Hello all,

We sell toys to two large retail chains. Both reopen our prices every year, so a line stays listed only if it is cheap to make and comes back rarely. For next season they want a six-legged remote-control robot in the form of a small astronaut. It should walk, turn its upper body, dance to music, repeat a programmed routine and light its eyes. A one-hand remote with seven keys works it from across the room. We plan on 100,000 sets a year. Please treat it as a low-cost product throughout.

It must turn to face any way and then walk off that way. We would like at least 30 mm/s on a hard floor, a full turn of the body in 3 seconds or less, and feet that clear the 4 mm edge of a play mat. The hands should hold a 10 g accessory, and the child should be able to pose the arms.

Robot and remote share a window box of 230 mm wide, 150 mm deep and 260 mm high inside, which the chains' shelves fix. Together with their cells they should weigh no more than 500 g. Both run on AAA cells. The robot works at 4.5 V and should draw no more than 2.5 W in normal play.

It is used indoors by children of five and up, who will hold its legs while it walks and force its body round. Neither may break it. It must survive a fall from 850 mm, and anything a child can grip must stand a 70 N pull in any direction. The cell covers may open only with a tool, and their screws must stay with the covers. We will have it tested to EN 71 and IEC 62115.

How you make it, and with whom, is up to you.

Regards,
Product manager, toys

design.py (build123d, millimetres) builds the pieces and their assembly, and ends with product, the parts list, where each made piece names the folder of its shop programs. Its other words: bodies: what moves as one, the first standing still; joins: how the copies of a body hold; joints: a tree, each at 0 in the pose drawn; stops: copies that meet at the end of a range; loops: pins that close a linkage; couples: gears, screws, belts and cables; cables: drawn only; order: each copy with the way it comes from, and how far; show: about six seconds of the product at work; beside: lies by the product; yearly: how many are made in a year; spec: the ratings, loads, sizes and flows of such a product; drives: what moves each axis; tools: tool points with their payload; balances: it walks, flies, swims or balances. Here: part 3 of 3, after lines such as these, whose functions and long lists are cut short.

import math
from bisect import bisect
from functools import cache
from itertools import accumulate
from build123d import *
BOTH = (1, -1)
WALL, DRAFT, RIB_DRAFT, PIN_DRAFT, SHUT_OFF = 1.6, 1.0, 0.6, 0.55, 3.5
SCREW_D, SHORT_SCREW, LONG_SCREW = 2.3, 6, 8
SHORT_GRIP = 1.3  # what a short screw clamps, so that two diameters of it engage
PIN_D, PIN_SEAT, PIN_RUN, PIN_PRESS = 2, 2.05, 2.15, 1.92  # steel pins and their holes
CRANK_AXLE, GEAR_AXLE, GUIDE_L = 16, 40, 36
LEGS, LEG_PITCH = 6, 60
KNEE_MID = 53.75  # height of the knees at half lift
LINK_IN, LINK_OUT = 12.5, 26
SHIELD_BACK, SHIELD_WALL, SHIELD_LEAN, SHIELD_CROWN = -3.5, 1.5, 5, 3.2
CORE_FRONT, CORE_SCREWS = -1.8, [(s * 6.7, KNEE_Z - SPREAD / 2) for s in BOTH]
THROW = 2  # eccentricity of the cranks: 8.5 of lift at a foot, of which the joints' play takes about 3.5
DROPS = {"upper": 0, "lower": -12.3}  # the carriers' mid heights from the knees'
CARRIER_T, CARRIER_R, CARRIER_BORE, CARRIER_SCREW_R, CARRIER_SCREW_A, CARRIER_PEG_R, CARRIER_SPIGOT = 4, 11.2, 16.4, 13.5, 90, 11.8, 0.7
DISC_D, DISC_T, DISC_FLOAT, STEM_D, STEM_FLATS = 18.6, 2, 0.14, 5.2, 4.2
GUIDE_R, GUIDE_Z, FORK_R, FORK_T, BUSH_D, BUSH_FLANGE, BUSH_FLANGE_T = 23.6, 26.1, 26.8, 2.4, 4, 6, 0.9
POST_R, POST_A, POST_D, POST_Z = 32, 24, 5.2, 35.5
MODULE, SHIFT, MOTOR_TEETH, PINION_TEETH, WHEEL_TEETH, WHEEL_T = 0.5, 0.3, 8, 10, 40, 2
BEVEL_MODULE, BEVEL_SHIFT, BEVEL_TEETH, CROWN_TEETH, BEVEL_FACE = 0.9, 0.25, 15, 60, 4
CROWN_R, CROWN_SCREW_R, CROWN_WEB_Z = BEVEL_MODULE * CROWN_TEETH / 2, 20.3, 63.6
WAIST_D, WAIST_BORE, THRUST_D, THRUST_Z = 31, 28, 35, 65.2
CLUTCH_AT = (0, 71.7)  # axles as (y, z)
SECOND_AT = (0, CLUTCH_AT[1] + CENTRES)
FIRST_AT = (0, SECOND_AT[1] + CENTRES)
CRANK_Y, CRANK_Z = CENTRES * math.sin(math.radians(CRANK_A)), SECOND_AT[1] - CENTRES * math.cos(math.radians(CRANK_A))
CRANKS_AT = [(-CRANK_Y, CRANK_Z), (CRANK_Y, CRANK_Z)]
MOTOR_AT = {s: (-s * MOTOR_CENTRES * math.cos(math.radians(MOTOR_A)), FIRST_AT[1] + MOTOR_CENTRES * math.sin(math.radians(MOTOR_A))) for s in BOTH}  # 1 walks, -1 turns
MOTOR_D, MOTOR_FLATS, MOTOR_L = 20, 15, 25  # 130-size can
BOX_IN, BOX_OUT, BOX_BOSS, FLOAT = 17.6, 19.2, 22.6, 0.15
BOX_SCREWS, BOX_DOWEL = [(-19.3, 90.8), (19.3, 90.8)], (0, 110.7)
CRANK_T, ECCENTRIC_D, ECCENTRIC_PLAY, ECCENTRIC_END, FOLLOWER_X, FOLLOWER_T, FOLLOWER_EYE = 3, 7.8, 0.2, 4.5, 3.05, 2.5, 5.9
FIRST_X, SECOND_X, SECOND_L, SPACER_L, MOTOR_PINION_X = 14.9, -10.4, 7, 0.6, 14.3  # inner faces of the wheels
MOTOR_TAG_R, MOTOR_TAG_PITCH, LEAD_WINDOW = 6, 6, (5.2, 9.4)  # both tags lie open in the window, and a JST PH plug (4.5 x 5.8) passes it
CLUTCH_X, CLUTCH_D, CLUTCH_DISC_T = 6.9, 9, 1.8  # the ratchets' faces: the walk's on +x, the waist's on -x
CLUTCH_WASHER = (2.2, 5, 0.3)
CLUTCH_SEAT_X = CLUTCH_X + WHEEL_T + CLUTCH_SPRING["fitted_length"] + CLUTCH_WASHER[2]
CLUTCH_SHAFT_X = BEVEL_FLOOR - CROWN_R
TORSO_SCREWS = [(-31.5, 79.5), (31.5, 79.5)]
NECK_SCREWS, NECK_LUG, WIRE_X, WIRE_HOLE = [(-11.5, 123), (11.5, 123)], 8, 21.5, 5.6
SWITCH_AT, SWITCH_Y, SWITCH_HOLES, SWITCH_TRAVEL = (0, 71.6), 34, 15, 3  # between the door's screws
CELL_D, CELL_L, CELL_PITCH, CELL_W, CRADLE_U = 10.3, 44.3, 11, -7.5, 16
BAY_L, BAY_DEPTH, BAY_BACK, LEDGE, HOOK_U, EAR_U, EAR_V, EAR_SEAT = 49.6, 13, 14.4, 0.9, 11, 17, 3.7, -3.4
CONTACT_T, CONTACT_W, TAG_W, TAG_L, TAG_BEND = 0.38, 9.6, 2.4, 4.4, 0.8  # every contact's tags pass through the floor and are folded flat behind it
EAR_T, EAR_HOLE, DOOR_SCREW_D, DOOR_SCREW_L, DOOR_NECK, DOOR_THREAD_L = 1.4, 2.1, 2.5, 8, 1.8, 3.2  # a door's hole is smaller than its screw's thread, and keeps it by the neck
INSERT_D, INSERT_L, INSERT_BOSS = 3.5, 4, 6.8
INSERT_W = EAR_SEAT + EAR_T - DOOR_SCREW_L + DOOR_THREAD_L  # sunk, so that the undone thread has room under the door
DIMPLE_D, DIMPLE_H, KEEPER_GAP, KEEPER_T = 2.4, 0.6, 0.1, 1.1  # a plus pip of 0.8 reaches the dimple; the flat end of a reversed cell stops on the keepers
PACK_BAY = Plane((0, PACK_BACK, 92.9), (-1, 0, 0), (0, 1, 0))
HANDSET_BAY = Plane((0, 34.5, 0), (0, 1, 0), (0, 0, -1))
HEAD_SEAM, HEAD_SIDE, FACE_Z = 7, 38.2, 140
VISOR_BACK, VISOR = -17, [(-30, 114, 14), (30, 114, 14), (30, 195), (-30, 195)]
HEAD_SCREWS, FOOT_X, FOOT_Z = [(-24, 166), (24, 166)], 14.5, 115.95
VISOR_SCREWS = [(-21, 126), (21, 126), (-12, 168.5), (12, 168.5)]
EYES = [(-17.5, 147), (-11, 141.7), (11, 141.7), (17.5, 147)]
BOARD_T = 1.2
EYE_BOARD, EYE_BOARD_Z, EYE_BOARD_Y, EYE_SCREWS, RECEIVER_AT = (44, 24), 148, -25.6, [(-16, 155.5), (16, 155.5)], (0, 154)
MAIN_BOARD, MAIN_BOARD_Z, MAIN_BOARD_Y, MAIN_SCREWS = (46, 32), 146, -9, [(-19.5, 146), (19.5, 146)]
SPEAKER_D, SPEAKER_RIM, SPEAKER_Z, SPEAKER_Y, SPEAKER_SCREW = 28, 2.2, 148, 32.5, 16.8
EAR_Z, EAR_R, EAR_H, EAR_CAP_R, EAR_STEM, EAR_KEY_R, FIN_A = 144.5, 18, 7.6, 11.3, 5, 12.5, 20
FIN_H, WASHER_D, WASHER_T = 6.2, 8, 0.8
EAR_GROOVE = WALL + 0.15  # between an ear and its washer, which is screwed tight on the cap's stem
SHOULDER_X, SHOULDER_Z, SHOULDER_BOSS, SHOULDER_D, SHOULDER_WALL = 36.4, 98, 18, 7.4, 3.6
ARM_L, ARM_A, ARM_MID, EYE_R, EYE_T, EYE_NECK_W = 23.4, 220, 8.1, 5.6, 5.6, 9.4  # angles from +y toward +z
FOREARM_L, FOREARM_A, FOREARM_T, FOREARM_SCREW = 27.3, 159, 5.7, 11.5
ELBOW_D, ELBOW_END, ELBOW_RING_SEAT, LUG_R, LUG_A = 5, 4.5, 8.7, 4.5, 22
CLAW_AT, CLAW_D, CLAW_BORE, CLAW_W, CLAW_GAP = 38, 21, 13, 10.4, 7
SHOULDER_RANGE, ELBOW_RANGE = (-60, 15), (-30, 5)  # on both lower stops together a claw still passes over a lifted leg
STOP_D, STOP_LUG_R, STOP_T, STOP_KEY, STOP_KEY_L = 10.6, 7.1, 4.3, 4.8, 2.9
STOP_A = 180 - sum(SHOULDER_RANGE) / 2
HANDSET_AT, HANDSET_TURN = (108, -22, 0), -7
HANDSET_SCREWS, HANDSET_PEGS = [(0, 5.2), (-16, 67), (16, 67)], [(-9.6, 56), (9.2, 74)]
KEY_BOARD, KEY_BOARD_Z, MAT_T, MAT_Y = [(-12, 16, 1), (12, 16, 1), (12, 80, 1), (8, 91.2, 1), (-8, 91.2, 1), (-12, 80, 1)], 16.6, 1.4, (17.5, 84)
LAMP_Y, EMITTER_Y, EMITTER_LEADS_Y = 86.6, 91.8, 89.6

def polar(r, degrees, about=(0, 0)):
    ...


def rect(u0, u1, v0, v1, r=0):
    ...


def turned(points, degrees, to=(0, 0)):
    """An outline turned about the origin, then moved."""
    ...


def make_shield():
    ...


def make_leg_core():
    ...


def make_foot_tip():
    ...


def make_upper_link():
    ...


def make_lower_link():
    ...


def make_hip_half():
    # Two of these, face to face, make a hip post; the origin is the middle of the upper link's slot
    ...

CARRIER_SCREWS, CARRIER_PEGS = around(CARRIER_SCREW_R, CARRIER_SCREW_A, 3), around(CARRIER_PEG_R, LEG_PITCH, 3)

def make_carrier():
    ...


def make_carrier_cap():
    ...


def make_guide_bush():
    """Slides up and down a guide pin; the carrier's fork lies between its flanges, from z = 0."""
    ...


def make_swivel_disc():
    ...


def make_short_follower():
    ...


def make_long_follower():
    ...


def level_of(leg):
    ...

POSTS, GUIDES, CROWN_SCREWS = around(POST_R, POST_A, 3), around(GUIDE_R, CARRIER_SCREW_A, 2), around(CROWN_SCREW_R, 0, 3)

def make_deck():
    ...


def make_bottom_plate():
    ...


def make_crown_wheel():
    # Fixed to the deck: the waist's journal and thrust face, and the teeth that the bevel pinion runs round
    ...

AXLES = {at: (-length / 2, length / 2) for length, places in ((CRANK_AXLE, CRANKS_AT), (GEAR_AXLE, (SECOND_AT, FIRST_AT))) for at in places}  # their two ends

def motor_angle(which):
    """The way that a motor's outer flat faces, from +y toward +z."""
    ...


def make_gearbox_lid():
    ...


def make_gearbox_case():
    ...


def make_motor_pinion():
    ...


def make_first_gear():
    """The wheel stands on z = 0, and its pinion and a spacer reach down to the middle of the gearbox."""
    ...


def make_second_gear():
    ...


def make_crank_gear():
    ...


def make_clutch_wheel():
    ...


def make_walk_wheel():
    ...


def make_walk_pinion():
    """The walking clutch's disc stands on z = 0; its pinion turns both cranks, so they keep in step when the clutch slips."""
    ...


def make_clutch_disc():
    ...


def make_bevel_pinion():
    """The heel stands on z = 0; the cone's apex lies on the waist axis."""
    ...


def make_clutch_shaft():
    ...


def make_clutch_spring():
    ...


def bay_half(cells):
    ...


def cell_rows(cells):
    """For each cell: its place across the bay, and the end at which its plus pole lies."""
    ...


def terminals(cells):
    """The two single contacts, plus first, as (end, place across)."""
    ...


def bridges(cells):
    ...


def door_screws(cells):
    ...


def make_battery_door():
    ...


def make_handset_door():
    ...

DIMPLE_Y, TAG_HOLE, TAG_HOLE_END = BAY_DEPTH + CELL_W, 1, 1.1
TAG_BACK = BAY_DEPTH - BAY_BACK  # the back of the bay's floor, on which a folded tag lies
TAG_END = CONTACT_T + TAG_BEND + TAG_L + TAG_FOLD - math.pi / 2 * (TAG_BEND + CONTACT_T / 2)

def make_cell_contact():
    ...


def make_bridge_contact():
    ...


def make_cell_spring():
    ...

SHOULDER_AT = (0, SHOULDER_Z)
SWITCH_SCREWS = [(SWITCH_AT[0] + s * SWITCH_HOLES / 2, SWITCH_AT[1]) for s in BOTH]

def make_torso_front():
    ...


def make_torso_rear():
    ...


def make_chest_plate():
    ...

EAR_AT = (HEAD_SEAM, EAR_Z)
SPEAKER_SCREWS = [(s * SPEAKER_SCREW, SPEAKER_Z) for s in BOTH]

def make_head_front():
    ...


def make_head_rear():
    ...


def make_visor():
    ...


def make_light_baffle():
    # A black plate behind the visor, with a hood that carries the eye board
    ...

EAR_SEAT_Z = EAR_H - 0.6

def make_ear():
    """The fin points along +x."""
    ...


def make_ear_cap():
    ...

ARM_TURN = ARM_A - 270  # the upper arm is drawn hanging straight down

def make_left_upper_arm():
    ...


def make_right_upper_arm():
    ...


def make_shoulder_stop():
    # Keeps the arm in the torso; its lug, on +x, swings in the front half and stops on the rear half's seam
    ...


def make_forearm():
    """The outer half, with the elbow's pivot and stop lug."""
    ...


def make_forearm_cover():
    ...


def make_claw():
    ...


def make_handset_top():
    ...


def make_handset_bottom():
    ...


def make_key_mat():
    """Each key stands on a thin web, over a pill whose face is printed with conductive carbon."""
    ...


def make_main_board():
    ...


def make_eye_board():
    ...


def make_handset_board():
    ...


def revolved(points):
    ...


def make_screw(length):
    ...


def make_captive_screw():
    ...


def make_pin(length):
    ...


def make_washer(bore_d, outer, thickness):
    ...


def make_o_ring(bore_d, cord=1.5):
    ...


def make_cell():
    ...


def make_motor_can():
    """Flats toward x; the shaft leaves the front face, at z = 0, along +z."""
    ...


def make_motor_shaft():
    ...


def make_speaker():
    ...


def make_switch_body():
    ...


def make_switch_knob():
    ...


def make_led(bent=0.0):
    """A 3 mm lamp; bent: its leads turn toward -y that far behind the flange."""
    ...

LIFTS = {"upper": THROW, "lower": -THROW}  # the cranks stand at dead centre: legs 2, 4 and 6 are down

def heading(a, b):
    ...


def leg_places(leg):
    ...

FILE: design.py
def facing(origin, way, x_dir=None):
    return Plane(origin, x_dir, way).location if x_dir else Plane(origin, z_dir=way).location


def on_axle(at, x, way=1, angle=0.0):
    """On an axle along X, the piece's z toward way and its x at angle from +y."""
    return facing((x, *at), (way, 0, 0), (0, *polar(1, angle)))


def on_face(at, y, way):
    """At (x, z) on a face square to Y, the piece's z toward way and its y up."""
    return facing((at[0], y, at[1]), (0, way, 0), (-way, 0, 0))


def meshed(angle, count, at, other_count, other_at):
    """Where a tooth of the other gear points when this gear has a tooth at angle."""
    line = heading(at, other_at)
    return line + 180 + 180 / other_count - (angle - line) * count / other_count


def in_bay(plane, end, v):
    """A contact against a bay's end wall."""
    return plane.location * facing((end * BAY_L / 2, v, -BAY_DEPTH), (-end, 0, 0), (0, -end, 0))


def cell_places(plane, cells, start):
    return [plane.location * facing((way * start, v, CELL_W), (way, 0, 0)) for v, way in cell_rows(cells)]


LEG_AT = [leg_places(leg) for leg in range(LEGS)]
CARRIER_AT = {level: Pos(0, 0, KNEE_MID + DROPS[level] + LIFTS[level]) * Rot(0, 0, turn) for level, turn in (("upper", 180), ("lower", 0))}
SECOND_A = {1: meshed(90, WHEEL_TEETH, CRANKS_AT[0], PINION_TEETH, SECOND_AT), -1: meshed(-90, WHEEL_TEETH, CLUTCH_AT, PINION_TEETH, SECOND_AT)}
FIRST_A = {s: meshed(SECOND_A[s], WHEEL_TEETH, SECOND_AT, PINION_TEETH, FIRST_AT) for s in BOTH}
ROTOR_A = {s: meshed(FIRST_A[s], WHEEL_TEETH, FIRST_AT, MOTOR_TEETH, MOTOR_AT[s]) for s in BOTH}
CLUTCHES = {-1: CLUTCH_AT, 1: SECOND_AT}
ELBOW_AT = polar(ARM_L, ARM_A, SHOULDER_AT)
FOREARM_AT = {s: on_axle(ELBOW_AT, s * (SHOULDER_X + ARM_MID), s, FOREARM_A) for s in BOTH}
STOP_X = SHOULDER_X - SHOULDER_WALL - 0.1
HAND = Pos(HANDSET_AT) * Rot(0, 0, HANDSET_TURN)
BAYS = [(PACK_BAY, 3), (Plane(HAND * HANDSET_BAY.location), 2)]
CELL_START, SPRING_START = BAY_L / 2 - CONTACT_T - DIMPLE_H - CELL_L, CONTACT_T - BAY_L / 2
UP, DOWN = (0, 0, 1), (0, 0, -1)

if __name__ == "__main__":
    short, long = make_screw(SHORT_SCREW), make_screw(LONG_SCREW)
    crank_axle, guide, led, cell, big_washer = make_pin(CRANK_AXLE), make_pin(GUIDE_L), make_led(), make_cell(), make_washer(2.7, WASHER_D, WASHER_T)
    can, rotor, shoulder_ring, elbow_ring = make_motor_can(), make_motor_shaft(), make_o_ring(7), make_o_ring(ELBOW_D)
    gear_axle, clutch_washer, door_bolt, insert = make_pin(GEAR_AXLE), make_washer(*CLUTCH_WASHER), make_captive_screw(), revolved(rect(DOOR_SCREW_D / 2, INSERT_D / 2, -INSERT_L, 0))
    assembly = Compound(children=[
        Location() * make_deck(),  # Deck-1
        Location() * make_bottom_plate(),  # Bottom plate-1
        Location() * make_crown_wheel(),  # Crown wheel-1
        *[Pos(*at, CROWN_WEB_Z) * short for at in CROWN_SCREWS],  # Crown screw
        *[facing((*at, POST_Z - 1.5), DOWN) * long for at in POSTS],  # Base screw
        *[Pos(*at, GUIDE_Z) * guide for at in GUIDES],  # Guide pin
        *[at["hip"] * Rot(0, 0, turn) * make_hip_half() for at in LEG_AT for turn in (0, 180)],  # Hip half
        *[at["upper"] * make_upper_link() for at in LEG_AT],  # Upper link
        *[at["lower"] * make_lower_link() for at in LEG_AT],  # Lower link
        *[at["shield"] * make_shield() for at in LEG_AT],  # Shield
        *[at["shield"] * make_leg_core() for at in LEG_AT],  # Leg core
        *[at["shield"] * make_foot_tip() for at in LEG_AT],  # Foot tip
        *[at["shield"] * on_face(place, -SHIELD_BACK - 0.2, 1) * long for at in LEG_AT for place in CORE_SCREWS],  # Leg screw
        *[at * make_carrier() for at in CARRIER_AT.values()],  # Carrier
        *[at * make_carrier_cap() for at in CARRIER_AT.values()],  # Carrier cap
        *[at * facing((*spot, -CARRIER_SPIGOT - SHORT_GRIP), DOWN) * short for at in CARRIER_AT.values() for spot in CARRIER_SCREWS],  # Carrier screw
        *[at * Pos(*GUIDES[0]) * make_guide_bush() for at in CARRIER_AT.values()],  # Guide bush
        *[at * Rot(0, 0, 180) * make_swivel_disc() for at in CARRIER_AT.values()],  # Swivel disc
        *[at * facing((-FOLLOWER_X, 0, -DISC_T / 2), DOWN) * long for at in CARRIER_AT.values()],  # Disc screw
        Pos(FOLLOWER_X, 0, CRANK_Z + THROW) * make_short_follower(),  # Short follower-1
        Pos(-FOLLOWER_X, 0, CRANK_Z - THROW) * make_long_follower(),  # Long follower-1
        Location() * make_gearbox_case(),  # Gearbox case-1
        Location() * make_gearbox_lid(),  # Gearbox lid-1
        *[on_axle(at, 1.5) * long for at in BOX_SCREWS],  # Gearbox screw
        *[on_axle(at, AXLES[at][0]) * crank_axle for at in CRANKS_AT],  # Crank axle
        on_axle(SECOND_AT, AXLES[SECOND_AT][0]) * gear_axle,  # Second axle-1
        on_axle(FIRST_AT, AXLES[FIRST_AT][0]) * gear_axle,  # First axle-1
        *[on_axle(at, 0, 1, 90) * make_crank_gear() for at in CRANKS_AT],  # Crank gear
        on_axle(SECOND_AT, CLUTCH_X, -1, SECOND_A[1]) * make_walk_pinion(),  # Walk pinion-1
        on_axle(SECOND_AT, CLUTCH_X, -1, SECOND_A[1]) * make_walk_wheel(),  # Walk wheel-1
        on_axle(SECOND_AT, SECOND_X, -1, SECOND_A[-1]) * make_second_gear(),  # Second gear-1
        *[on_axle(FIRST_AT, s * FIRST_X, s, FIRST_A[s]) * make_first_gear() for s in BOTH],  # First gear
        *[on_axle(MOTOR_AT[s], s * MOTOR_PINION_X, s, ROTOR_A[s]) * make_motor_pinion() for s in BOTH],  # Motor pinion
        *[on_axle(MOTOR_AT[s], s * MOTOR_L / 2, s, motor_angle(s)) * can for s in BOTH],  # Motor
        *[on_axle(MOTOR_AT[s], s * MOTOR_L / 2, s) * rotor for s in BOTH],  # Motor shaft
        on_axle(CLUTCH_AT, CLUTCH_SHAFT_X) * make_clutch_shaft(),  # Clutch shaft-1
        on_axle(CLUTCH_AT, -CLUTCH_X, 1, -90) * make_clutch_wheel(),  # Clutch wheel-1
        on_axle(CLUTCH_AT, -CLUTCH_X, 1, -90) * make_clutch_disc(),  # Clutch disc-1
        *[on_axle(at, s * (CLUTCH_X + WHEEL_T), s) * make_clutch_spring() for s, at in CLUTCHES.items()],  # Clutch spring
        *[on_axle(at, s * CLUTCH_SEAT_X, -s) * clutch_washer for s, at in CLUTCHES.items()],  # Clutch washer
        on_axle(CLUTCH_AT, -CROWN_R, 1, -90) * make_bevel_pinion(),  # Bevel pinion-1
        Location() * make_torso_front(),  # Torso front-1
        Location() * make_torso_rear(),  # Torso rear-1
        Location() * make_chest_plate(),  # Chest plate-1
        *[on_face(at, 2.5, 1) * long for at in TORSO_SCREWS],  # Torso screw
        on_face(SWITCH_AT, SWITCH_Y, 1) * make_switch_body(),  # Switch-1
        on_face(SWITCH_AT, SWITCH_Y, 1) * Pos(SWITCH_TRAVEL / 2, 0, 0) * make_switch_knob(),  # Switch knob-1
        *[on_face(at, SWITCH_Y - 0.5, -1) * short for at in SWITCH_SCREWS],  # Switch screw
        PACK_BAY.location * make_battery_door(),  # Battery door-1
        BAYS[1][0].location * make_handset_door(),  # Handset door-1
        *[plane.location * Pos(*at, EAR_SEAT + EAR_T) * door_bolt for plane, n in BAYS for at in door_screws(n)],  # Door screw
        *[plane.location * Pos(*at, INSERT_W) * insert for plane, n in BAYS for at in door_screws(n)],  # Door insert
        *[in_bay(plane, *at) * make_cell_contact() for plane, n in BAYS for at in terminals(n)],  # Cell contact
        *[in_bay(plane, *at) * make_bridge_contact() for plane, n in BAYS for at in bridges(n)],  # Bridge contact
        *[at * make_cell_spring() for plane, n in BAYS for at in cell_places(plane, n, SPRING_START)],  # Cell spring
        *[at * cell for plane, n in BAYS for at in cell_places(plane, n, CELL_START)],  # Cell
        Location() * make_head_front(),  # Head front-1
        Location() * make_head_rear(),  # Head rear-1
        *[on_face(at, HEAD_SEAM + 2.5, 1) * long for at in HEAD_SCREWS],  # Head screw
        *[on_face(at, WALL + 1.4, 1) * make_screw(10) for at in NECK_SCREWS],  # Neck screw
        Location() * make_visor(),  # Visor-1
        Location() * make_light_baffle(),  # Light baffle-1
        *[on_face(at, VISOR_BACK + WALL, 1) * long for at in VISOR_SCREWS],  # Visor screw
        on_face((0, EYE_BOARD_Z), EYE_BOARD_Y + BOARD_T, -1) * make_eye_board(),  # Eye board-1
        *[on_face(at, EYE_BOARD_Y, -1) * led for at in EYES],  # Eye LED
        on_face((0, MAIN_BOARD_Z), MAIN_BOARD_Y, 1) * make_main_board(),  # Main board-1
        *[on_face(at, y + BOARD_T, 1) * short for places, y in ((EYE_SCREWS, EYE_BOARD_Y), (MAIN_SCREWS, MAIN_BOARD_Y)) for at in places],  # Board screw
        on_face((0, SPEAKER_Z), SPEAKER_Y, 1) * make_speaker(),  # Speaker-1
        *[on_face(at, SPEAKER_Y - SPEAKER_RIM, -1) * big_washer for at in SPEAKER_SCREWS],  # Speaker washer
        *[on_face(at, SPEAKER_Y - SPEAKER_RIM - WASHER_T, -1) * short for at in SPEAKER_SCREWS],  # Speaker screw
        *[on_axle(EAR_AT, s * HEAD_SIDE, s, 90 - FIN_A) * make_ear() for s in BOTH],  # Ear
        *[on_axle(EAR_AT, s * (HEAD_SIDE + EAR_SEAT_Z), s) * make_ear_cap() for s in BOTH],  # Ear cap
        *[on_axle(EAR_AT, s * (HEAD_SIDE - EAR_GROOVE), -s) * big_washer for s in BOTH],  # Ear washer
        *[on_axle(EAR_AT, s * (HEAD_SIDE - EAR_GROOVE - WASHER_T), -s) * long for s in BOTH],  # Ear screw
        on_axle(SHOULDER_AT, SHOULDER_X, 1, ARM_TURN) * make_left_upper_arm(),  # Left upper arm-1
        on_axle(SHOULDER_AT, -SHOULDER_X, 1, ARM_TURN) * make_right_upper_arm(),  # Right upper arm-1
        *[on_axle(SHOULDER_AT, s * (SHOULDER_X - 1.2), s) * shoulder_ring for s in BOTH],  # Shoulder ring
        *[on_axle(SHOULDER_AT, s * STOP_X, s, STOP_A) * make_shoulder_stop() for s in BOTH],  # Shoulder stop
        *[on_axle(SHOULDER_AT, s * (STOP_X - STOP_T), -s) * long for s in BOTH],  # Shoulder screw
        *[at * make_forearm() for at in FOREARM_AT.values()],  # Forearm
        *[at * make_forearm_cover() for at in FOREARM_AT.values()],  # Forearm cover
        *[at * make_claw() for at in FOREARM_AT.values()],  # Claw
        *[at * Pos(0, 0, EYE_T / 2 + 0.6) * elbow_ring for at in FOREARM_AT.values()],  # Elbow ring
        *[at * facing((FOREARM_SCREW, 0, -1 - SHORT_GRIP), DOWN) * short for at in FOREARM_AT.values()],  # Forearm screw
        HAND * make_handset_bottom(),  # Handset bottom-1
        HAND * make_handset_top(),  # Handset top-1
        HAND * Pos(0, 0, KEY_BOARD_Z) * make_handset_board(),  # Handset board-1
        HAND * Pos(0, 0, KEY_BOARD_Z + BOARD_T) * make_key_mat(),  # Key mat-1
        HAND * Pos(0, LAMP_Y, KEY_BOARD_Z + BOARD_T) * led,  # Handset lamp-1
        HAND * facing((0, EMITTER_Y, BAY_BACK), (0, 1, 0), (1, 0, 0)) * make_led(EMITTER_Y - EMITTER_LEADS_Y),  # Infrared emitter-1
        *[HAND * facing((*at, BAY_BACK - 1 - SHORT_GRIP), DOWN) * short for at in HANDSET_SCREWS],  # Handset screw
    ])


# ---------------------------------------------------------------- the product
def named(piece, *numbers):
    return [f"{piece}-{k}" for k in numbers or (1,)]


def upto(piece, count):
    return named(piece, *range(1, count + 1))


def spot(place, x=0, y=0, z=0):
    return list((place * Pos(x, y, z)).position)


def way(place, x=0, y=0, z=0):
    return list((place * Pos(x, y, z)).position - place.position)


def made(name, material, finish, **more):
    return {name: {"folder": name.lower().replace(" ", "_"), "material": material, "finish": finish, **more}}


def bought(name, *pieces, **more):
    return {piece: {"bought": name, **more} for piece in pieces}


def hinge(name, on, moves, at, axis=(1, 0, 0), **more):
    return {"name": name, "type": "hinge", "on": on, "moves": moves, "at": list(at), "axis": list(axis), **more}


def put(copies, source=None, travel=40, **more):
    return {"put": [copies] if isinstance(copies, str) else copies, **({"from": list(source), "travel": travel} if source else {}), **more}


def group(name, *steps):
    return {"group": name, "steps": list(steps)}


WHITE, BLUE, BLACK, NATURAL, POM = "#f2f2f4 plastic", "#3b4fb4 plastic", "#1c1c1e plastic", "#ece8da plastic", "acetal (POM)"
LEFT, RIGHT, AHEAD, BEHIND = (1, 0, 0), (-1, 0, 0), (0, -1, 0), (0, 1, 0)
TRAINS = {1: ("walk", 1), -1: ("waist", 2)}  # side of the gearbox: name and copy number
ARMS = {1: ("left", 1), -1: ("right", 2)}
CARRIERS = {"upper": (1, "Short follower-1", 1), "lower": (2, "Long follower-1", -1)}  # copy number, follower, its side
STAGE, MOTOR_STAGE, BEVEL_STAGE = WHEEL_TEETH / PINION_TEETH, WHEEL_TEETH / MOTOR_TEETH, CROWN_TEETH / BEVEL_TEETH
WALK_RATIO = MOTOR_STAGE * STAGE**2  # 80:1; the waist has 320:1
MOTOR_RPM = 9000
AXLE_COPIES = [*upto("Crank axle", 2), "Second axle-1", "First axle-1"]

pieces = {}
for name in ("Shield", "Torso front", "Torso rear", "Battery door", "Head front", "Head rear", "Ear cap", "Handset top", "Handset bottom", "Handset door"):
    pieces |= made(name, "ABS", WHITE)
for name in ("Deck", "Chest plate", "Ear", "Left upper arm", "Right upper arm", "Forearm", "Forearm cover"):
    pieces |= made(name, "ABS", BLUE)

for name in ("Bottom plate", "Leg core", "Gearbox case", "Gearbox lid", "Light baffle", "Claw"):
    pieces |= made(name, "ABS", BLACK)
for name in ("Upper link", "Lower link", "Swivel disc", "Short follower", "Long follower", "Guide bush", "Walk wheel"):
    pieces |= made(name, POM, BLACK)
for name in ("Crown wheel", "Motor pinion", "Second gear", "Walk pinion", "Clutch disc", "Shoulder stop"):
    pieces |= made(name, POM, NATURAL)
for name in ("First gear", "Crank gear", "Clutch wheel", "Bevel pinion"):
    pieces |= made(name, "PA6", NATURAL)
for name in ("Main board", "Eye board", "Handset board"):
    pieces |= made(name, "FR4", "green plastic")
for name in ("Cell contact", "Bridge contact"):
    pieces |= made(name, "phosphor bronze", "nickel", set=True)
for name in ("Hip half", "Carrier", "Carrier cap"):
    pieces |= made(name, "PA6", BLACK)
pieces |= made("Foot tip", "TPE", "black rubber") | made("Visor", "PC", "#0b2c86 clear plastic") | made("Key mat", "silicone", "#4a4a4e plastic")
pieces |= made("Clutch shaft", "cold-heading steel C10C", "nickel") | made("Clutch spring", "stainless steel 304", "stainless steel") | made("Cell spring", "spring steel", "nickel")
pieces |= bought(f"TAPPING {SCREW_D}x{SHORT_SCREW}", "Crown screw", "Carrier screw", "Switch screw", "Board screw", "Speaker screw", "Forearm screw", "Handset screw")
pieces |= bought(f"TAPPING {SCREW_D}x{LONG_SCREW}", "Base screw", "Leg screw", "Disc screw", "Gearbox screw", "Torso screw", "Head screw", "Visor screw", "Ear screw", "Shoulder screw")
door_thread = {"male": True, "d": DOOR_SCREW_D, "pitch": 0.45, "from": [0, 0, DOOR_THREAD_L - DOOR_SCREW_L], "to": [0, 0, -DOOR_SCREW_L]}
pieces |= bought(f"captive pan head screw M{DOOR_SCREW_D}x{DOOR_SCREW_L}, cross recess, neck {DOOR_NECK}", "Door screw", material="steel", finish="zinc steel", grams=0.4, threads=[door_thread])
pieces |= bought(f"INSERT M{DOOR_SCREW_D}x{INSERT_L}", "Door insert")
pieces |= bought(f"TAPPING {SCREW_D}x10", "Neck screw") | bought("ISO7089 M2", "Clutch washer")
for name, length in (("Crank axle", CRANK_AXLE), ("Second axle", GEAR_AXLE), ("First axle", GEAR_AXLE), ("Guide pin", GUIDE_L)):
    pieces |= bought(f"ISO2338 {PIN_D}x{length}", name)
pieces |= bought("DIN9021 M2.5 washer", "Speaker washer", "Ear washer", material="steel", finish="zinc steel", grams=0.3)
pieces |= bought("ORING 7x1.5", "Shoulder ring") | bought(f"ORING {ELBOW_D}x1.5", "Elbow ring") | bought("CELL AAA", "Cell", grams=11.5) | bought("LED 3", "Eye LED", "Handset lamp")
pieces |= bought("infrared LED 3 mm 940 nm 100 mA", "Infrared emitter", finish="clear", material="epoxy", grams=0.1)
for name, grams in (("Motor", 16), ("Motor shaft", 0.85)):
    pieces |= bought("brushed DC motor, size 130, 4.5 V 1 W, 9000 rpm, knurled shaft, with 100 nF suppression capacitor", name, material="steel", finish="zinc steel", grams=grams)
for name, grams, finish in (("Switch", 1.0, "zinc steel"), ("Switch knob", 0.2, BLACK)):
    pieces |= bought("slide switch, 1 A 30 V, 3 mm travel with detent, flange holes 15 apart", name, finish=finish, grams=grams)
pieces |= bought("speaker 28 mm 8 ohm 0.5 W", "Speaker", material="steel", finish="zinc steel", grams=5)

bodies = {
    "base": ["Deck-1"],
    "torso": ["Gearbox case-1", "Gearbox lid-1", *upto("Gearbox screw", 2), *AXLE_COPIES, *upto("Motor", 2), "Torso front-1", "Torso rear-1", "Chest plate-1", *upto("Torso screw", 2), "Switch-1", *upto("Switch screw", 2),
              "Battery door-1", *upto("Door screw", 2), *upto("Door insert", 2), *upto("Cell contact", 2), *upto("Bridge contact", 2), *upto("Cell spring", 3), *upto("Cell", 3), "Head front-1", "Head rear-1", *upto("Head screw", 2), *upto("Neck screw", 2),
              "Visor-1", "Light baffle-1", *upto("Visor screw", 4), "Eye board-1", *upto("Eye LED", 4), "Main board-1", *upto("Board screw", 4), "Speaker-1", *upto("Speaker washer", 2), *upto("Speaker screw", 2),
              *upto("Ear", 2), *upto("Ear cap", 2), *upto("Ear washer", 2), *upto("Ear screw", 2)],
    "front crank": ["Crank gear-1"],
    "rear crank": ["Crank gear-2"],
    "waist pinion": ["Bevel pinion-1", "Clutch shaft-1", "Clutch wheel-1", "Clutch disc-1", "Clutch spring-1", "Clutch washer-1"],
    "walk second gear": ["Walk pinion-1", "Walk wheel-1", "Clutch spring-2", "Clutch washer-2"],
    "waist second gear": ["Second gear-1"],
    "switch knob": ["Switch knob-1"],
}
joints = [
    hinge("waist", "base", "torso", (0, 0, THRUST_Z), UP, after={"walk": 0}),
    hinge("walk", "torso", "front crank", (0, *CRANKS_AT[0]), after={"waist": 0}),
    hinge("rear crank", "torso", "rear crank", (0, *CRANKS_AT[1])),
    hinge("waist pinion", "torso", "waist pinion", (-BOX_OUT, *CLUTCH_AT)),
    {"name": "power", "type": "slide", "on": "torso", "moves": "switch knob", "at": [SWITCH_AT[0], SWITCH_Y - 2, SWITCH_AT[1]], "axis": list(LEFT), "range": [0, SWITCH_TRAVEL], "holds_by": ["Switch knob-1", "Switch-1"]},
]
couples = [
    {"follows": "walk second gear", "drive": "walk", "ratio": -STAGE, "between": ["Walk pinion-1", "Crank gear-1"]},
    {"follows": "rear crank", "drive": "walk second gear", "ratio": -1 / STAGE, "between": ["Crank gear-2", "Walk pinion-1"]},
    {"follows": "waist pinion", "drive": "waist", "ratio": BEVEL_STAGE, "between": ["Bevel pinion-1", "Crown wheel-1"]},
    {"follows": "waist second gear", "drive": "waist pinion", "ratio": -STAGE, "between": ["Second gear-1", "Clutch wheel-1"]},
]
loops, stops = [], [{"joint": "power", "at": at, "between": ["Switch knob-1", "Switch-1"]} for at in (0, SWITCH_TRAVEL)]
joins = [["Bevel pinion-1", "Clutch shaft-1", "press"], ["Clutch disc-1", "Clutch shaft-1", "press"], ["Chest plate-1", "Torso front-1", "glue"],
         *([lamp, "Eye board-1", "solder"] for lamp in upto("Eye LED", 4)), ["Handset lamp-1", "Handset board-1", "solder"], ["Infrared emitter-1", "Handset board-1", "solder"],
         *([f"Cell spring-{k + 1}", plate, "solder"] for k, plate in enumerate(("Bridge contact-1", "Bridge contact-2", "Cell contact-2", "Bridge contact-3", "Cell contact-4")))]
for shell, inserts, plates in (("Torso rear-1", (1, 2), upto("Cell contact", 2) + upto("Bridge contact", 2)), ("Handset bottom-1", (3, 4), named("Cell contact", 3, 4) + ["Bridge contact-3"])):
    joins += [*([piece, shell, "press"] for piece in named("Door insert", *inserts)), *([plate, shell, "stake"] for plate in plates)]

for s, (train, k) in TRAINS.items():
    wheel, wheel_x = ("Walk wheel-1", CLUTCH_X) if s > 0 else ("Second gear-1", SECOND_X)
    bodies |= {f"{train} first gear": named("First gear", k), f"{train} rotor": named("Motor shaft", k) + named("Motor pinion", k)}
    joints += [hinge(f"{train} {what}", "torso", f"{train} {what}", (x, *at)) for what, x, at in (("second gear", wheel_x, SECOND_AT), ("first gear", s * FIRST_X, FIRST_AT), ("rotor", 0, MOTOR_AT[s]))]
    couples += [{"follows": f"{train} first gear", "drive": f"{train} second gear", "ratio": -STAGE, "between": [f"First gear-{k}", wheel]},
                {"follows": f"{train} rotor", "drive": f"{train} first gear", "ratio": -MOTOR_STAGE, "between": [f"Motor pinion-{k}", f"First gear-{k}"]}]
    joins.append([f"Motor pinion-{k}", f"Motor shaft-{k}", "press"])

for level, (k, plate, s) in CARRIERS.items():
    eyes = [(s * FOLLOWER_X, y, z + LIFTS[level]) for y, z in CRANKS_AT]
    bodies |= {f"{level} follower": [plate, f"Swivel disc-{k}", f"Disc screw-{k}"], f"{level} carrier": [f"Carrier-{k}", f"Carrier cap-{k}", *named("Carrier screw", *range(3 * k - 2, 3 * k + 1))]}
    joints += [hinge(f"{level} follower", "front crank", f"{level} follower", eyes[0]), hinge(f"{level} swivel", f"{level} follower", f"{level} carrier", spot(CARRIER_AT[level]), UP)]
    bodies[f"{level} guide"] = named("Guide bush", k)
    joints.append({"name": f"{level} guide", "type": "slide", "on": "base", "moves": f"{level} guide", "at": spot(CARRIER_AT[level], *GUIDES[0], FORK_T / 2), "axis": list(UP), "range": sorted((0, -2 * LIFTS[level]))})
    loops += [{"between": [f"{level} follower", "rear crank"], "type": "slot", "at": list(eyes[1]), "axis": list(LEFT), "along": list(BEHIND)},
              {"between": [f"{level} carrier", f"{level} guide"], "type": "slot", "at": spot(CARRIER_AT[level], *GUIDES[0], FORK_T / 2), "axis": list(UP), "along": way(CARRIER_AT[level], *polar(1, CARRIER_SCREW_A - 90))}]

leg_groups = []
for leg, at in enumerate(LEG_AT):
    k, across, out = leg + 1, way(at["hip"], x=1), way(at["shield"], y=-1)
    halves, screws = named("Hip half", 2 * k - 1, 2 * k), named("Leg screw", 2 * k - 1, 2 * k)
    bodies |= {f"hip {k}": halves, f"lower link {k}": named("Lower link", k), f"leg {k}": [f"{piece}-{k}" for piece in ("Shield", "Leg core", "Foot tip")] + screws, f"upper link {k}": named("Upper link", k)}
    joints += [hinge(f"hip swing {k}", "base", f"hip {k}", spot(at["hip"]), UP), hinge(f"leg lift {k}", f"hip {k}", f"lower link {k}", spot(at["lower"]), across),
               hinge(f"ankle {k}", f"lower link {k}", f"leg {k}", spot(at["lower"], y=-LINK_OUT), across), hinge(f"knee {k}", f"leg {k}", f"upper link {k}", spot(at["upper"], y=-LINK_OUT), across)]
    loops += [{"between": [f"hip {k}", f"upper link {k}"], "type": "slot", "at": spot(at["upper"]), "axis": across, "along": way(at["hip"], y=-1)},
              {"between": [f"upper link {k}", f"{level_of(leg)} carrier"], "type": "ball", "at": spot(at["upper"], y=LINK_IN)}]
    joins += [[*halves, "press"], [f"Foot tip-{k}", f"Leg core-{k}", "press"]]  # in use the deck and the bottom plate hold the halves together by their journals
    leg_groups.append(group(f"leg {k}", put(f"Leg core-{k}"), put(f"Foot tip-{k}", out, 10), put(f"Lower link-{k}", way(at["lower"], y=-1), 50), put(f"Upper link-{k}", path=[way(at["shield"], y=-2), way(at["shield"], z=20)]),
                            put(f"Shield-{k}", out, 30), put(screws, way(at["shield"], y=1), 45), put(halves[0], across, 15), put(halves[1], way(at["hip"], x=-1), 15)))

arm_groups = []
for s, (arm, k) in ARMS.items():
    upper, outward, inward = f"{arm.capitalize()} upper arm-1", (s, 0, 0), (-s, 0, 0)
    bodies |= {f"{arm} upper arm": [upper, f"Shoulder stop-{k}", f"Shoulder screw-{k}", f"Shoulder ring-{k}"], f"{arm} forearm": [f"{piece}-{k}" for piece in ("Forearm", "Forearm cover", "Claw", "Elbow ring", "Forearm screw")]}
    joints += [hinge(f"{arm} shoulder", "torso", f"{arm} upper arm", (s * (SHOULDER_X - 2), *SHOULDER_AT), range=list(SHOULDER_RANGE), holds_by=[f"Shoulder ring-{k}", "Torso front-1"]),
               hinge(f"{arm} elbow", f"{arm} upper arm", f"{arm} forearm", spot(FOREARM_AT[s]), range=list(ELBOW_RANGE), holds_by=[f"Elbow ring-{k}", upper])]
    stops += [{"joint": f"{arm} shoulder", "at": at, "between": [f"Shoulder stop-{k}", "Torso rear-1"]} for at in SHOULDER_RANGE]
    stops += [{"joint": f"{arm} elbow", "at": at, "between": [f"Forearm-{k}", upper]} for at in ELBOW_RANGE]
    arm_groups.append(group(f"{arm} arm", put(f"Forearm-{k}"), put(f"Elbow ring-{k}", inward, 15), put([upper, f"Claw-{k}"], inward, 25), put(f"Forearm cover-{k}", inward, 20), put(f"Forearm screw-{k}", inward, 15),
                            put(f"Shoulder ring-{k}", inward, 10), put(f"Shoulder stop-{k}", inward, 10), put(f"Shoulder screw-{k}", inward, 15)))


def tripod_steps(level):
    k, legs = CARRIERS[level][0], [leg + 1 for leg in range(LEGS) if level_of(leg) == level]
    return [group(f"{level} carrier", put(f"Carrier-{k}"), put(f"Guide bush-{k}", way(CARRIER_AT[level], x=1), 10)), put(f"@{level} carrier", DOWN, 60), put(f"Swivel disc-{k}", DOWN, 60), put(f"Disc screw-{k}", DOWN), *(put(f"@leg {leg}", DOWN, 70) for leg in legs),
            put(f"Carrier cap-{k}", DOWN, 60), put(named("Carrier screw", *range(3 * k - 2, 3 * k + 1)), DOWN, 60)]


def contact_steps(plane, contacts, springs):
    """Springs are soldered to their plates, the plates pushed into the bay, and their tags folded behind it."""
    steps = []
    for plate in contacts:
        if plate in springs:
            k, end = springs[plate]
            steps += [group(plate.lower(), put(plate), put(f"Cell spring-{k}", plane.x_dir * end, 10)), put(f"@{plate.lower()}", plane.z_dir, 25)]
        else:
            steps.append(put(plate, plane.z_dir, 25))
    return steps


def door_steps(plane, cells, first, lid, screws):
    hook = plane.from_local_coords((0, bay_half(cells), 0))
    return [put(named("Cell", *range(first, first + cells)), plane.z_dir, 20),
            put(lid, plane.z_dir * 0.5 - plane.y_dir * 0.87, 40, turn={"at": list(hook), "axis": list(plane.x_dir), "angle": -25}), put(screws, plane.z_dir, 15)]


# Gears and pivots are greased as each group is built; the order lists the pieces only
# The bevel pinion is pressed on while its shaft's far end still stands free for an anvil, and the motors' leads are soldered on once the gearbox is shut.
# Once the torso holds the gearbox on the deck, the legs go in upside down, with their shields in a nest that keeps the hip posts upright for the bottom plate.
# Battery and motors are plugged in from behind while the face sits on the neck lugs; the speaker's long lead lets the back of the head lie beside it until last.
order = [
    *(group(f"{train} motor", put([f"Motor-{k}", f"Motor shaft-{k}"]), put(f"Motor pinion-{k}", (s, 0, 0), 15)) for s, (train, k) in TRAINS.items()),
    group("clutch", put("Clutch shaft-1"), put("Clutch disc-1", LEFT, 30), put("Clutch wheel-1", RIGHT, 30), put("Clutch spring-1", RIGHT, 30)),
    group("gearbox", put("Gearbox case-1"), put(AXLE_COPIES, LEFT, 45), put("Clutch washer-1", LEFT), put("First gear-2", LEFT, 45), put("Second gear-1", LEFT, 45), put("@clutch", LEFT, 55), put("Bevel pinion-1", RIGHT, 15),
          put("Long follower-1", LEFT), put(upto("Crank gear", 2), LEFT), put("Short follower-1", LEFT), *(put(copy, LEFT) for copy in bodies["walk second gear"]),
          put("@waist motor", LEFT, 50), put("@walk motor", LEFT, 50), put("First gear-1", LEFT), put("Gearbox lid-1", LEFT, 45), put(upto("Gearbox screw", 2), LEFT)),
    *leg_groups, *arm_groups,
    group("back", put("Torso rear-1"), put(upto("Door insert", 2), BEHIND, 20), put(["Switch-1", "Switch knob-1"], AHEAD, 50), put(upto("Switch screw", 2), AHEAD, 50),
          *contact_steps(PACK_BAY, upto("Cell contact", 2) + upto("Bridge contact", 2), {"Bridge contact-1": (1, 1), "Bridge contact-2": (2, -1), "Cell contact-2": (3, 1)})),
    group("chest", put("Torso front-1"), put("Chest plate-1", AHEAD, 15)),
    group("eyes", put("Eye board-1"), put(upto("Eye LED", 4), AHEAD, 10)),
    group("baffle", put("Light baffle-1"), put("@eyes", BEHIND, 20), put(named("Board screw", 1, 2), BEHIND, 20)),
    group("face", put("Head front-1"), put("@baffle", AHEAD), put("Visor-1", AHEAD), put(upto("Visor screw", 4), BEHIND), put("Main board-1", BEHIND), put(named("Board screw", 3, 4), BEHIND)),
    group("back of head", put("Head rear-1"), put("Speaker-1", AHEAD), put(upto("Speaker washer", 2), AHEAD), put(upto("Speaker screw", 2), AHEAD)),
    *(group(f"{side} ear", put(f"Ear-{k}"), put(f"Ear cap-{k}", (s, 0, 0), 20), put(f"Ear washer-{k}", (-s, 0, 0), 10), put(f"Ear screw-{k}", (-s, 0, 0), 15)) for s, (side, k) in ARMS.items()),
    group("key board", put("Handset board-1"), put("Handset lamp-1", UP, 10), put("Infrared emitter-1", DOWN, 10)),
    group("handset", put("Handset bottom-1"), put(named("Door insert", 3, 4), DOWN, 20), *contact_steps(BAYS[1][0], named("Cell contact", 3, 4) + ["Bridge contact-3"], {"Bridge contact-3": (4, 1), "Cell contact-4": (5, -1)}),
          put("@key board", UP, 20), put("Key mat-1", UP, 20), put("Handset top-1", UP, 20), put(upto("Handset screw", 3), DOWN, 25), *door_steps(*BAYS[1], 4, "Handset door-1", named("Door screw", 3, 4))),
    put("Deck-1"), put("Crown wheel-1", UP, 20), put(upto("Crown screw", 3), UP, 20), put("@gearbox", UP, 40),
    put("@back", BEHIND, 80), put("@left arm", AHEAD, 80), put("@right arm", AHEAD, 80), put("@chest", AHEAD, 110), put(upto("Torso screw", 2), BEHIND, 60),
    *tripod_steps("upper"), *tripod_steps("lower"), put(upto("Guide pin", 2), DOWN, 70), put("Bottom plate-1", DOWN, 50), put(upto("Base screw", 3), DOWN),
    put("@face", AHEAD, 80), put("@left ear", BEHIND, 50), put("@right ear", BEHIND, 50), put("@back of head", BEHIND, 60), put(upto("Head screw", 2) + upto("Neck screw", 2), BEHIND, 50),
    *door_steps(PACK_BAY, 3, 1, "Battery door-1", upto("Door screw", 2)), put("@handset", UP, 40),
]

# Rails. Robot: 4.5 V from three AAA cells, through the slide switch, a reverse-cell MOSFET and a 1.1 A resettable fuse against shorts; about 0.5 A running.
#   A regulator gives 3 V, 15 mA, to the controller and to the 2 MB flash that holds eight minutes of songs and speech.
#   Walking and waist motors: the two bridges of a DRV8411, by the red-and-white and the blue-and-white pair. No brakes or encoders.
#   Speaker: a PAM8302 amplifier fed by the controller's DAC, by the yellow pair. Eye LEDs and infrared receiver: the four eye wires. No two plugs are alike.
#   The switch cuts everything; there is no other stop. Handset: 3 V from two AAA cells of its own, through a 0.2 A resettable fuse; 60 mA in bursts.
PLUGS = {"battery": (-16.5, -11.5), "eyes": (-5, -12), "waist": (7, -12), "walk": (14.5, -12), "speaker": (18.5, 11.5)}  # on the main board
PLUG_PITCH = {"battery": 2.5, "eyes": 2, "waist": 1.5, "walk": 2, "speaker": 1.25}  # JST XH, PH, ZH and PH, Molex PicoBlade
EYE_PADS, EYE_PAD_PITCH, HANDSET_PADS = (0, -8.5), 3.6, [(-6, 86.4), (6, 86.4)]


def cable(finish, *points, d=0.9, body="torso"):
    ways = [(Vector(points[min(k + 1, len(points) - 1)]) - Vector(points[max(k - 1, 0)])).normalized() for k in range(len(points))]
    return {"d": d, "finish": finish, "through": [[body, list(p), list(w)] for p, w in zip(points, ways)]}


def to_plug(name, du=0.0):
    x, z = -PLUGS[name][0] - du * PLUG_PITCH[name] / 2, MAIN_BOARD_Z + PLUGS[name][1]
    return [(x, MAIN_BOARD_Y + 11, z - 2.5), (x, MAIN_BOARD_Y + 6, z), (x, MAIN_BOARD_Y + BOARD_T, z)]


def through_neck(s, dx, dy):
    return [(s * (WIRE_X + dx), dy, 110), (s * (WIRE_X + dx), dy, 116), (s * (WIRE_X + dx), dy + 1, 122)]


def tag(bay_number, which):
    plane, cells = BAYS[bay_number]
    return spot(in_bay(plane, *terminals(cells)[which]), 0, TAG_BACK - CONTACT_T, TAG_END - TAG_HOLE_END)


def motor_lead(which, du):
    y, z = turned([(MOTOR_TAG_R, -which * du * MOTOR_TAG_PITCH / 2)], motor_angle(which), MOTOR_AT[which])[0]
    return [(-which * (MOTOR_L / 2 + 1.5), y, z), (-which * (BOX_OUT + 0.6), y, z), (-which * (BOX_OUT + 4), y * 0.6, z / 2 + 53)]


def slack(s, du):
    """A loop in the head, which lets a plug be drawn out behind the seam."""
    return [(s * (WIRE_X - 1 + du), 9, 128), (s * (WIRE_X - 3 + du), 16, 134), (s * (WIRE_X - 5 + du), 11, 138)]


def speaker_lead(du):
    """It hangs in a loop, about 100 long in all."""
    return [(x + du * 0.6, y, z) for x, y, z in ((-4, SPEAKER_Y - 3, SPEAKER_Z + 9), (2, 22, 160), (13, 17, 157), (17, 15, 147), (8, 15, 140), (-6, 15, 141), (-16, 14, 147), (-18.5, 8, 153))]


def eye_lead(k):
    x, z, middle = EYE_PADS[0] + k * EYE_PAD_PITCH, EYE_BOARD_Z + EYE_PADS[1], -PLUGS["eyes"][0]
    return [(x, EYE_BOARD_Y + BOARD_T, z), (x * 0.8 + 1, -17, z - 0.5), (middle / 2 + 1.6 * k, -12.5, 133.5), (middle / 2 + 1.6 * k, -9, 128), (middle - 1 + 1.8 * k, -1, 128.4)]


cables = [
    cable("red plastic", tag(0, 0), (-23, 25.2, 76), (-17, 25.2, 71.6), (-11, 25.4, 71.6), (SWITCH_AT[0] - 3, SWITCH_Y - 7, SWITCH_AT[1])),
    cable("red plastic", (SWITCH_AT[0], SWITCH_Y - 7, SWITCH_AT[1]), (7, 24.6, 72), (20, 24.6, 72.5), (24.3, 19, 79), (24.3, 12, 92), (24, 5, 104), *through_neck(1, 1, 1), *slack(1, 1.2), *to_plug("battery", -1)),
    cable("black plastic", tag(0, 1), (24, 19, 105), (23.5, 8, 107.5), *through_neck(1, -0.2, 1.4), *slack(1, 0), *to_plug("battery", 1)),
    *(cable(finish, *motor_lead(1, du), *through_neck(-1, du * 0.6, -1), *slack(-1, du * 0.6), *to_plug("walk", du)) for finish, du in (("red plastic", -1), ("white plastic", 1))),
    *(cable(finish, *motor_lead(-1, du), *through_neck(1, du * 0.6, -1), (15, 6, 130 + du * 0.6), (3, 15, 132 + du * 0.6), (-6, 10, 132 + du * 0.6), *to_plug("waist", du)) for finish, du in (("blue plastic", -1), ("white plastic", 1))),
    *(cable("yellow plastic", *speaker_lead(-du), *to_plug("speaker", du)) for du in BOTH),
    *(cable(f"{colour} plastic", *eye_lead(k - 1.5), *to_plug("eyes", 3 - 2 * k)) for k, colour in enumerate(("green", "white", "black", "red"))),
    *(cable(finish, tag(1, k), spot(HAND, x, y - 2, BAY_BACK + 0.8), spot(HAND, x, y, KEY_BOARD_Z), body="base") for k, (finish, (x, y)) in enumerate(zip(("red plastic", "black plastic"), HANDSET_PADS))),
]

product = {
    "name": "Six-legged remote-control toy robot with handset",
    "yearly": 100000,
    "pieces": pieces, "bodies": bodies, "joins": joins, "joints": joints, "stops": stops, "loops": loops, "couples": couples, "cables": cables, "order": order,
    "drives": [
        {"joint": "walk", "by": ["Motor-1", "Motor shaft-1"], "rated": 0.045, "peak": 0.09, "speed": MOTOR_RPM * 6 / WALK_RATIO},
        {"joint": "waist", "by": ["Motor-2", "Motor shaft-2"], "rated": 0.08, "peak": 0.12, "speed": MOTOR_RPM * 6 / WALK_RATIO / BEVEL_STAGE},
    ],
    "tools": [{"on": f"Claw-{k}", "at": spot(FOREARM_AT[s], CLAW_AT), "payload_kg": 0.01} for s, (_, k) in ARMS.items()],
    "balances": True,
    "beside": ["Handset bottom-1"],
    "show": [{"light": True, "move": {"walk": 720, "waist": 0}, "seconds": 1.6, "steady": True},
             {"move": {"walk": 720, "waist": 75, "left shoulder": -55, "right elbow": -28}, "seconds": 1},
             {"move": {"walk": 1440, "waist": 75}, "seconds": 1.6, "steady": True},
             {"move": {"walk": 1440, "waist": -60, "left shoulder": 0, "right shoulder": -55, "left elbow": -28, "right elbow": 0}, "seconds": 1.3},
             {"move": {"walk": 1800, "waist": 0, "right shoulder": 0, "left elbow": 0}, "seconds": 1}],
    "spec": {"grams": 460, "volts": 4.5, "watts": 2.5, "use": "toy", "drop_mm": 850},
}
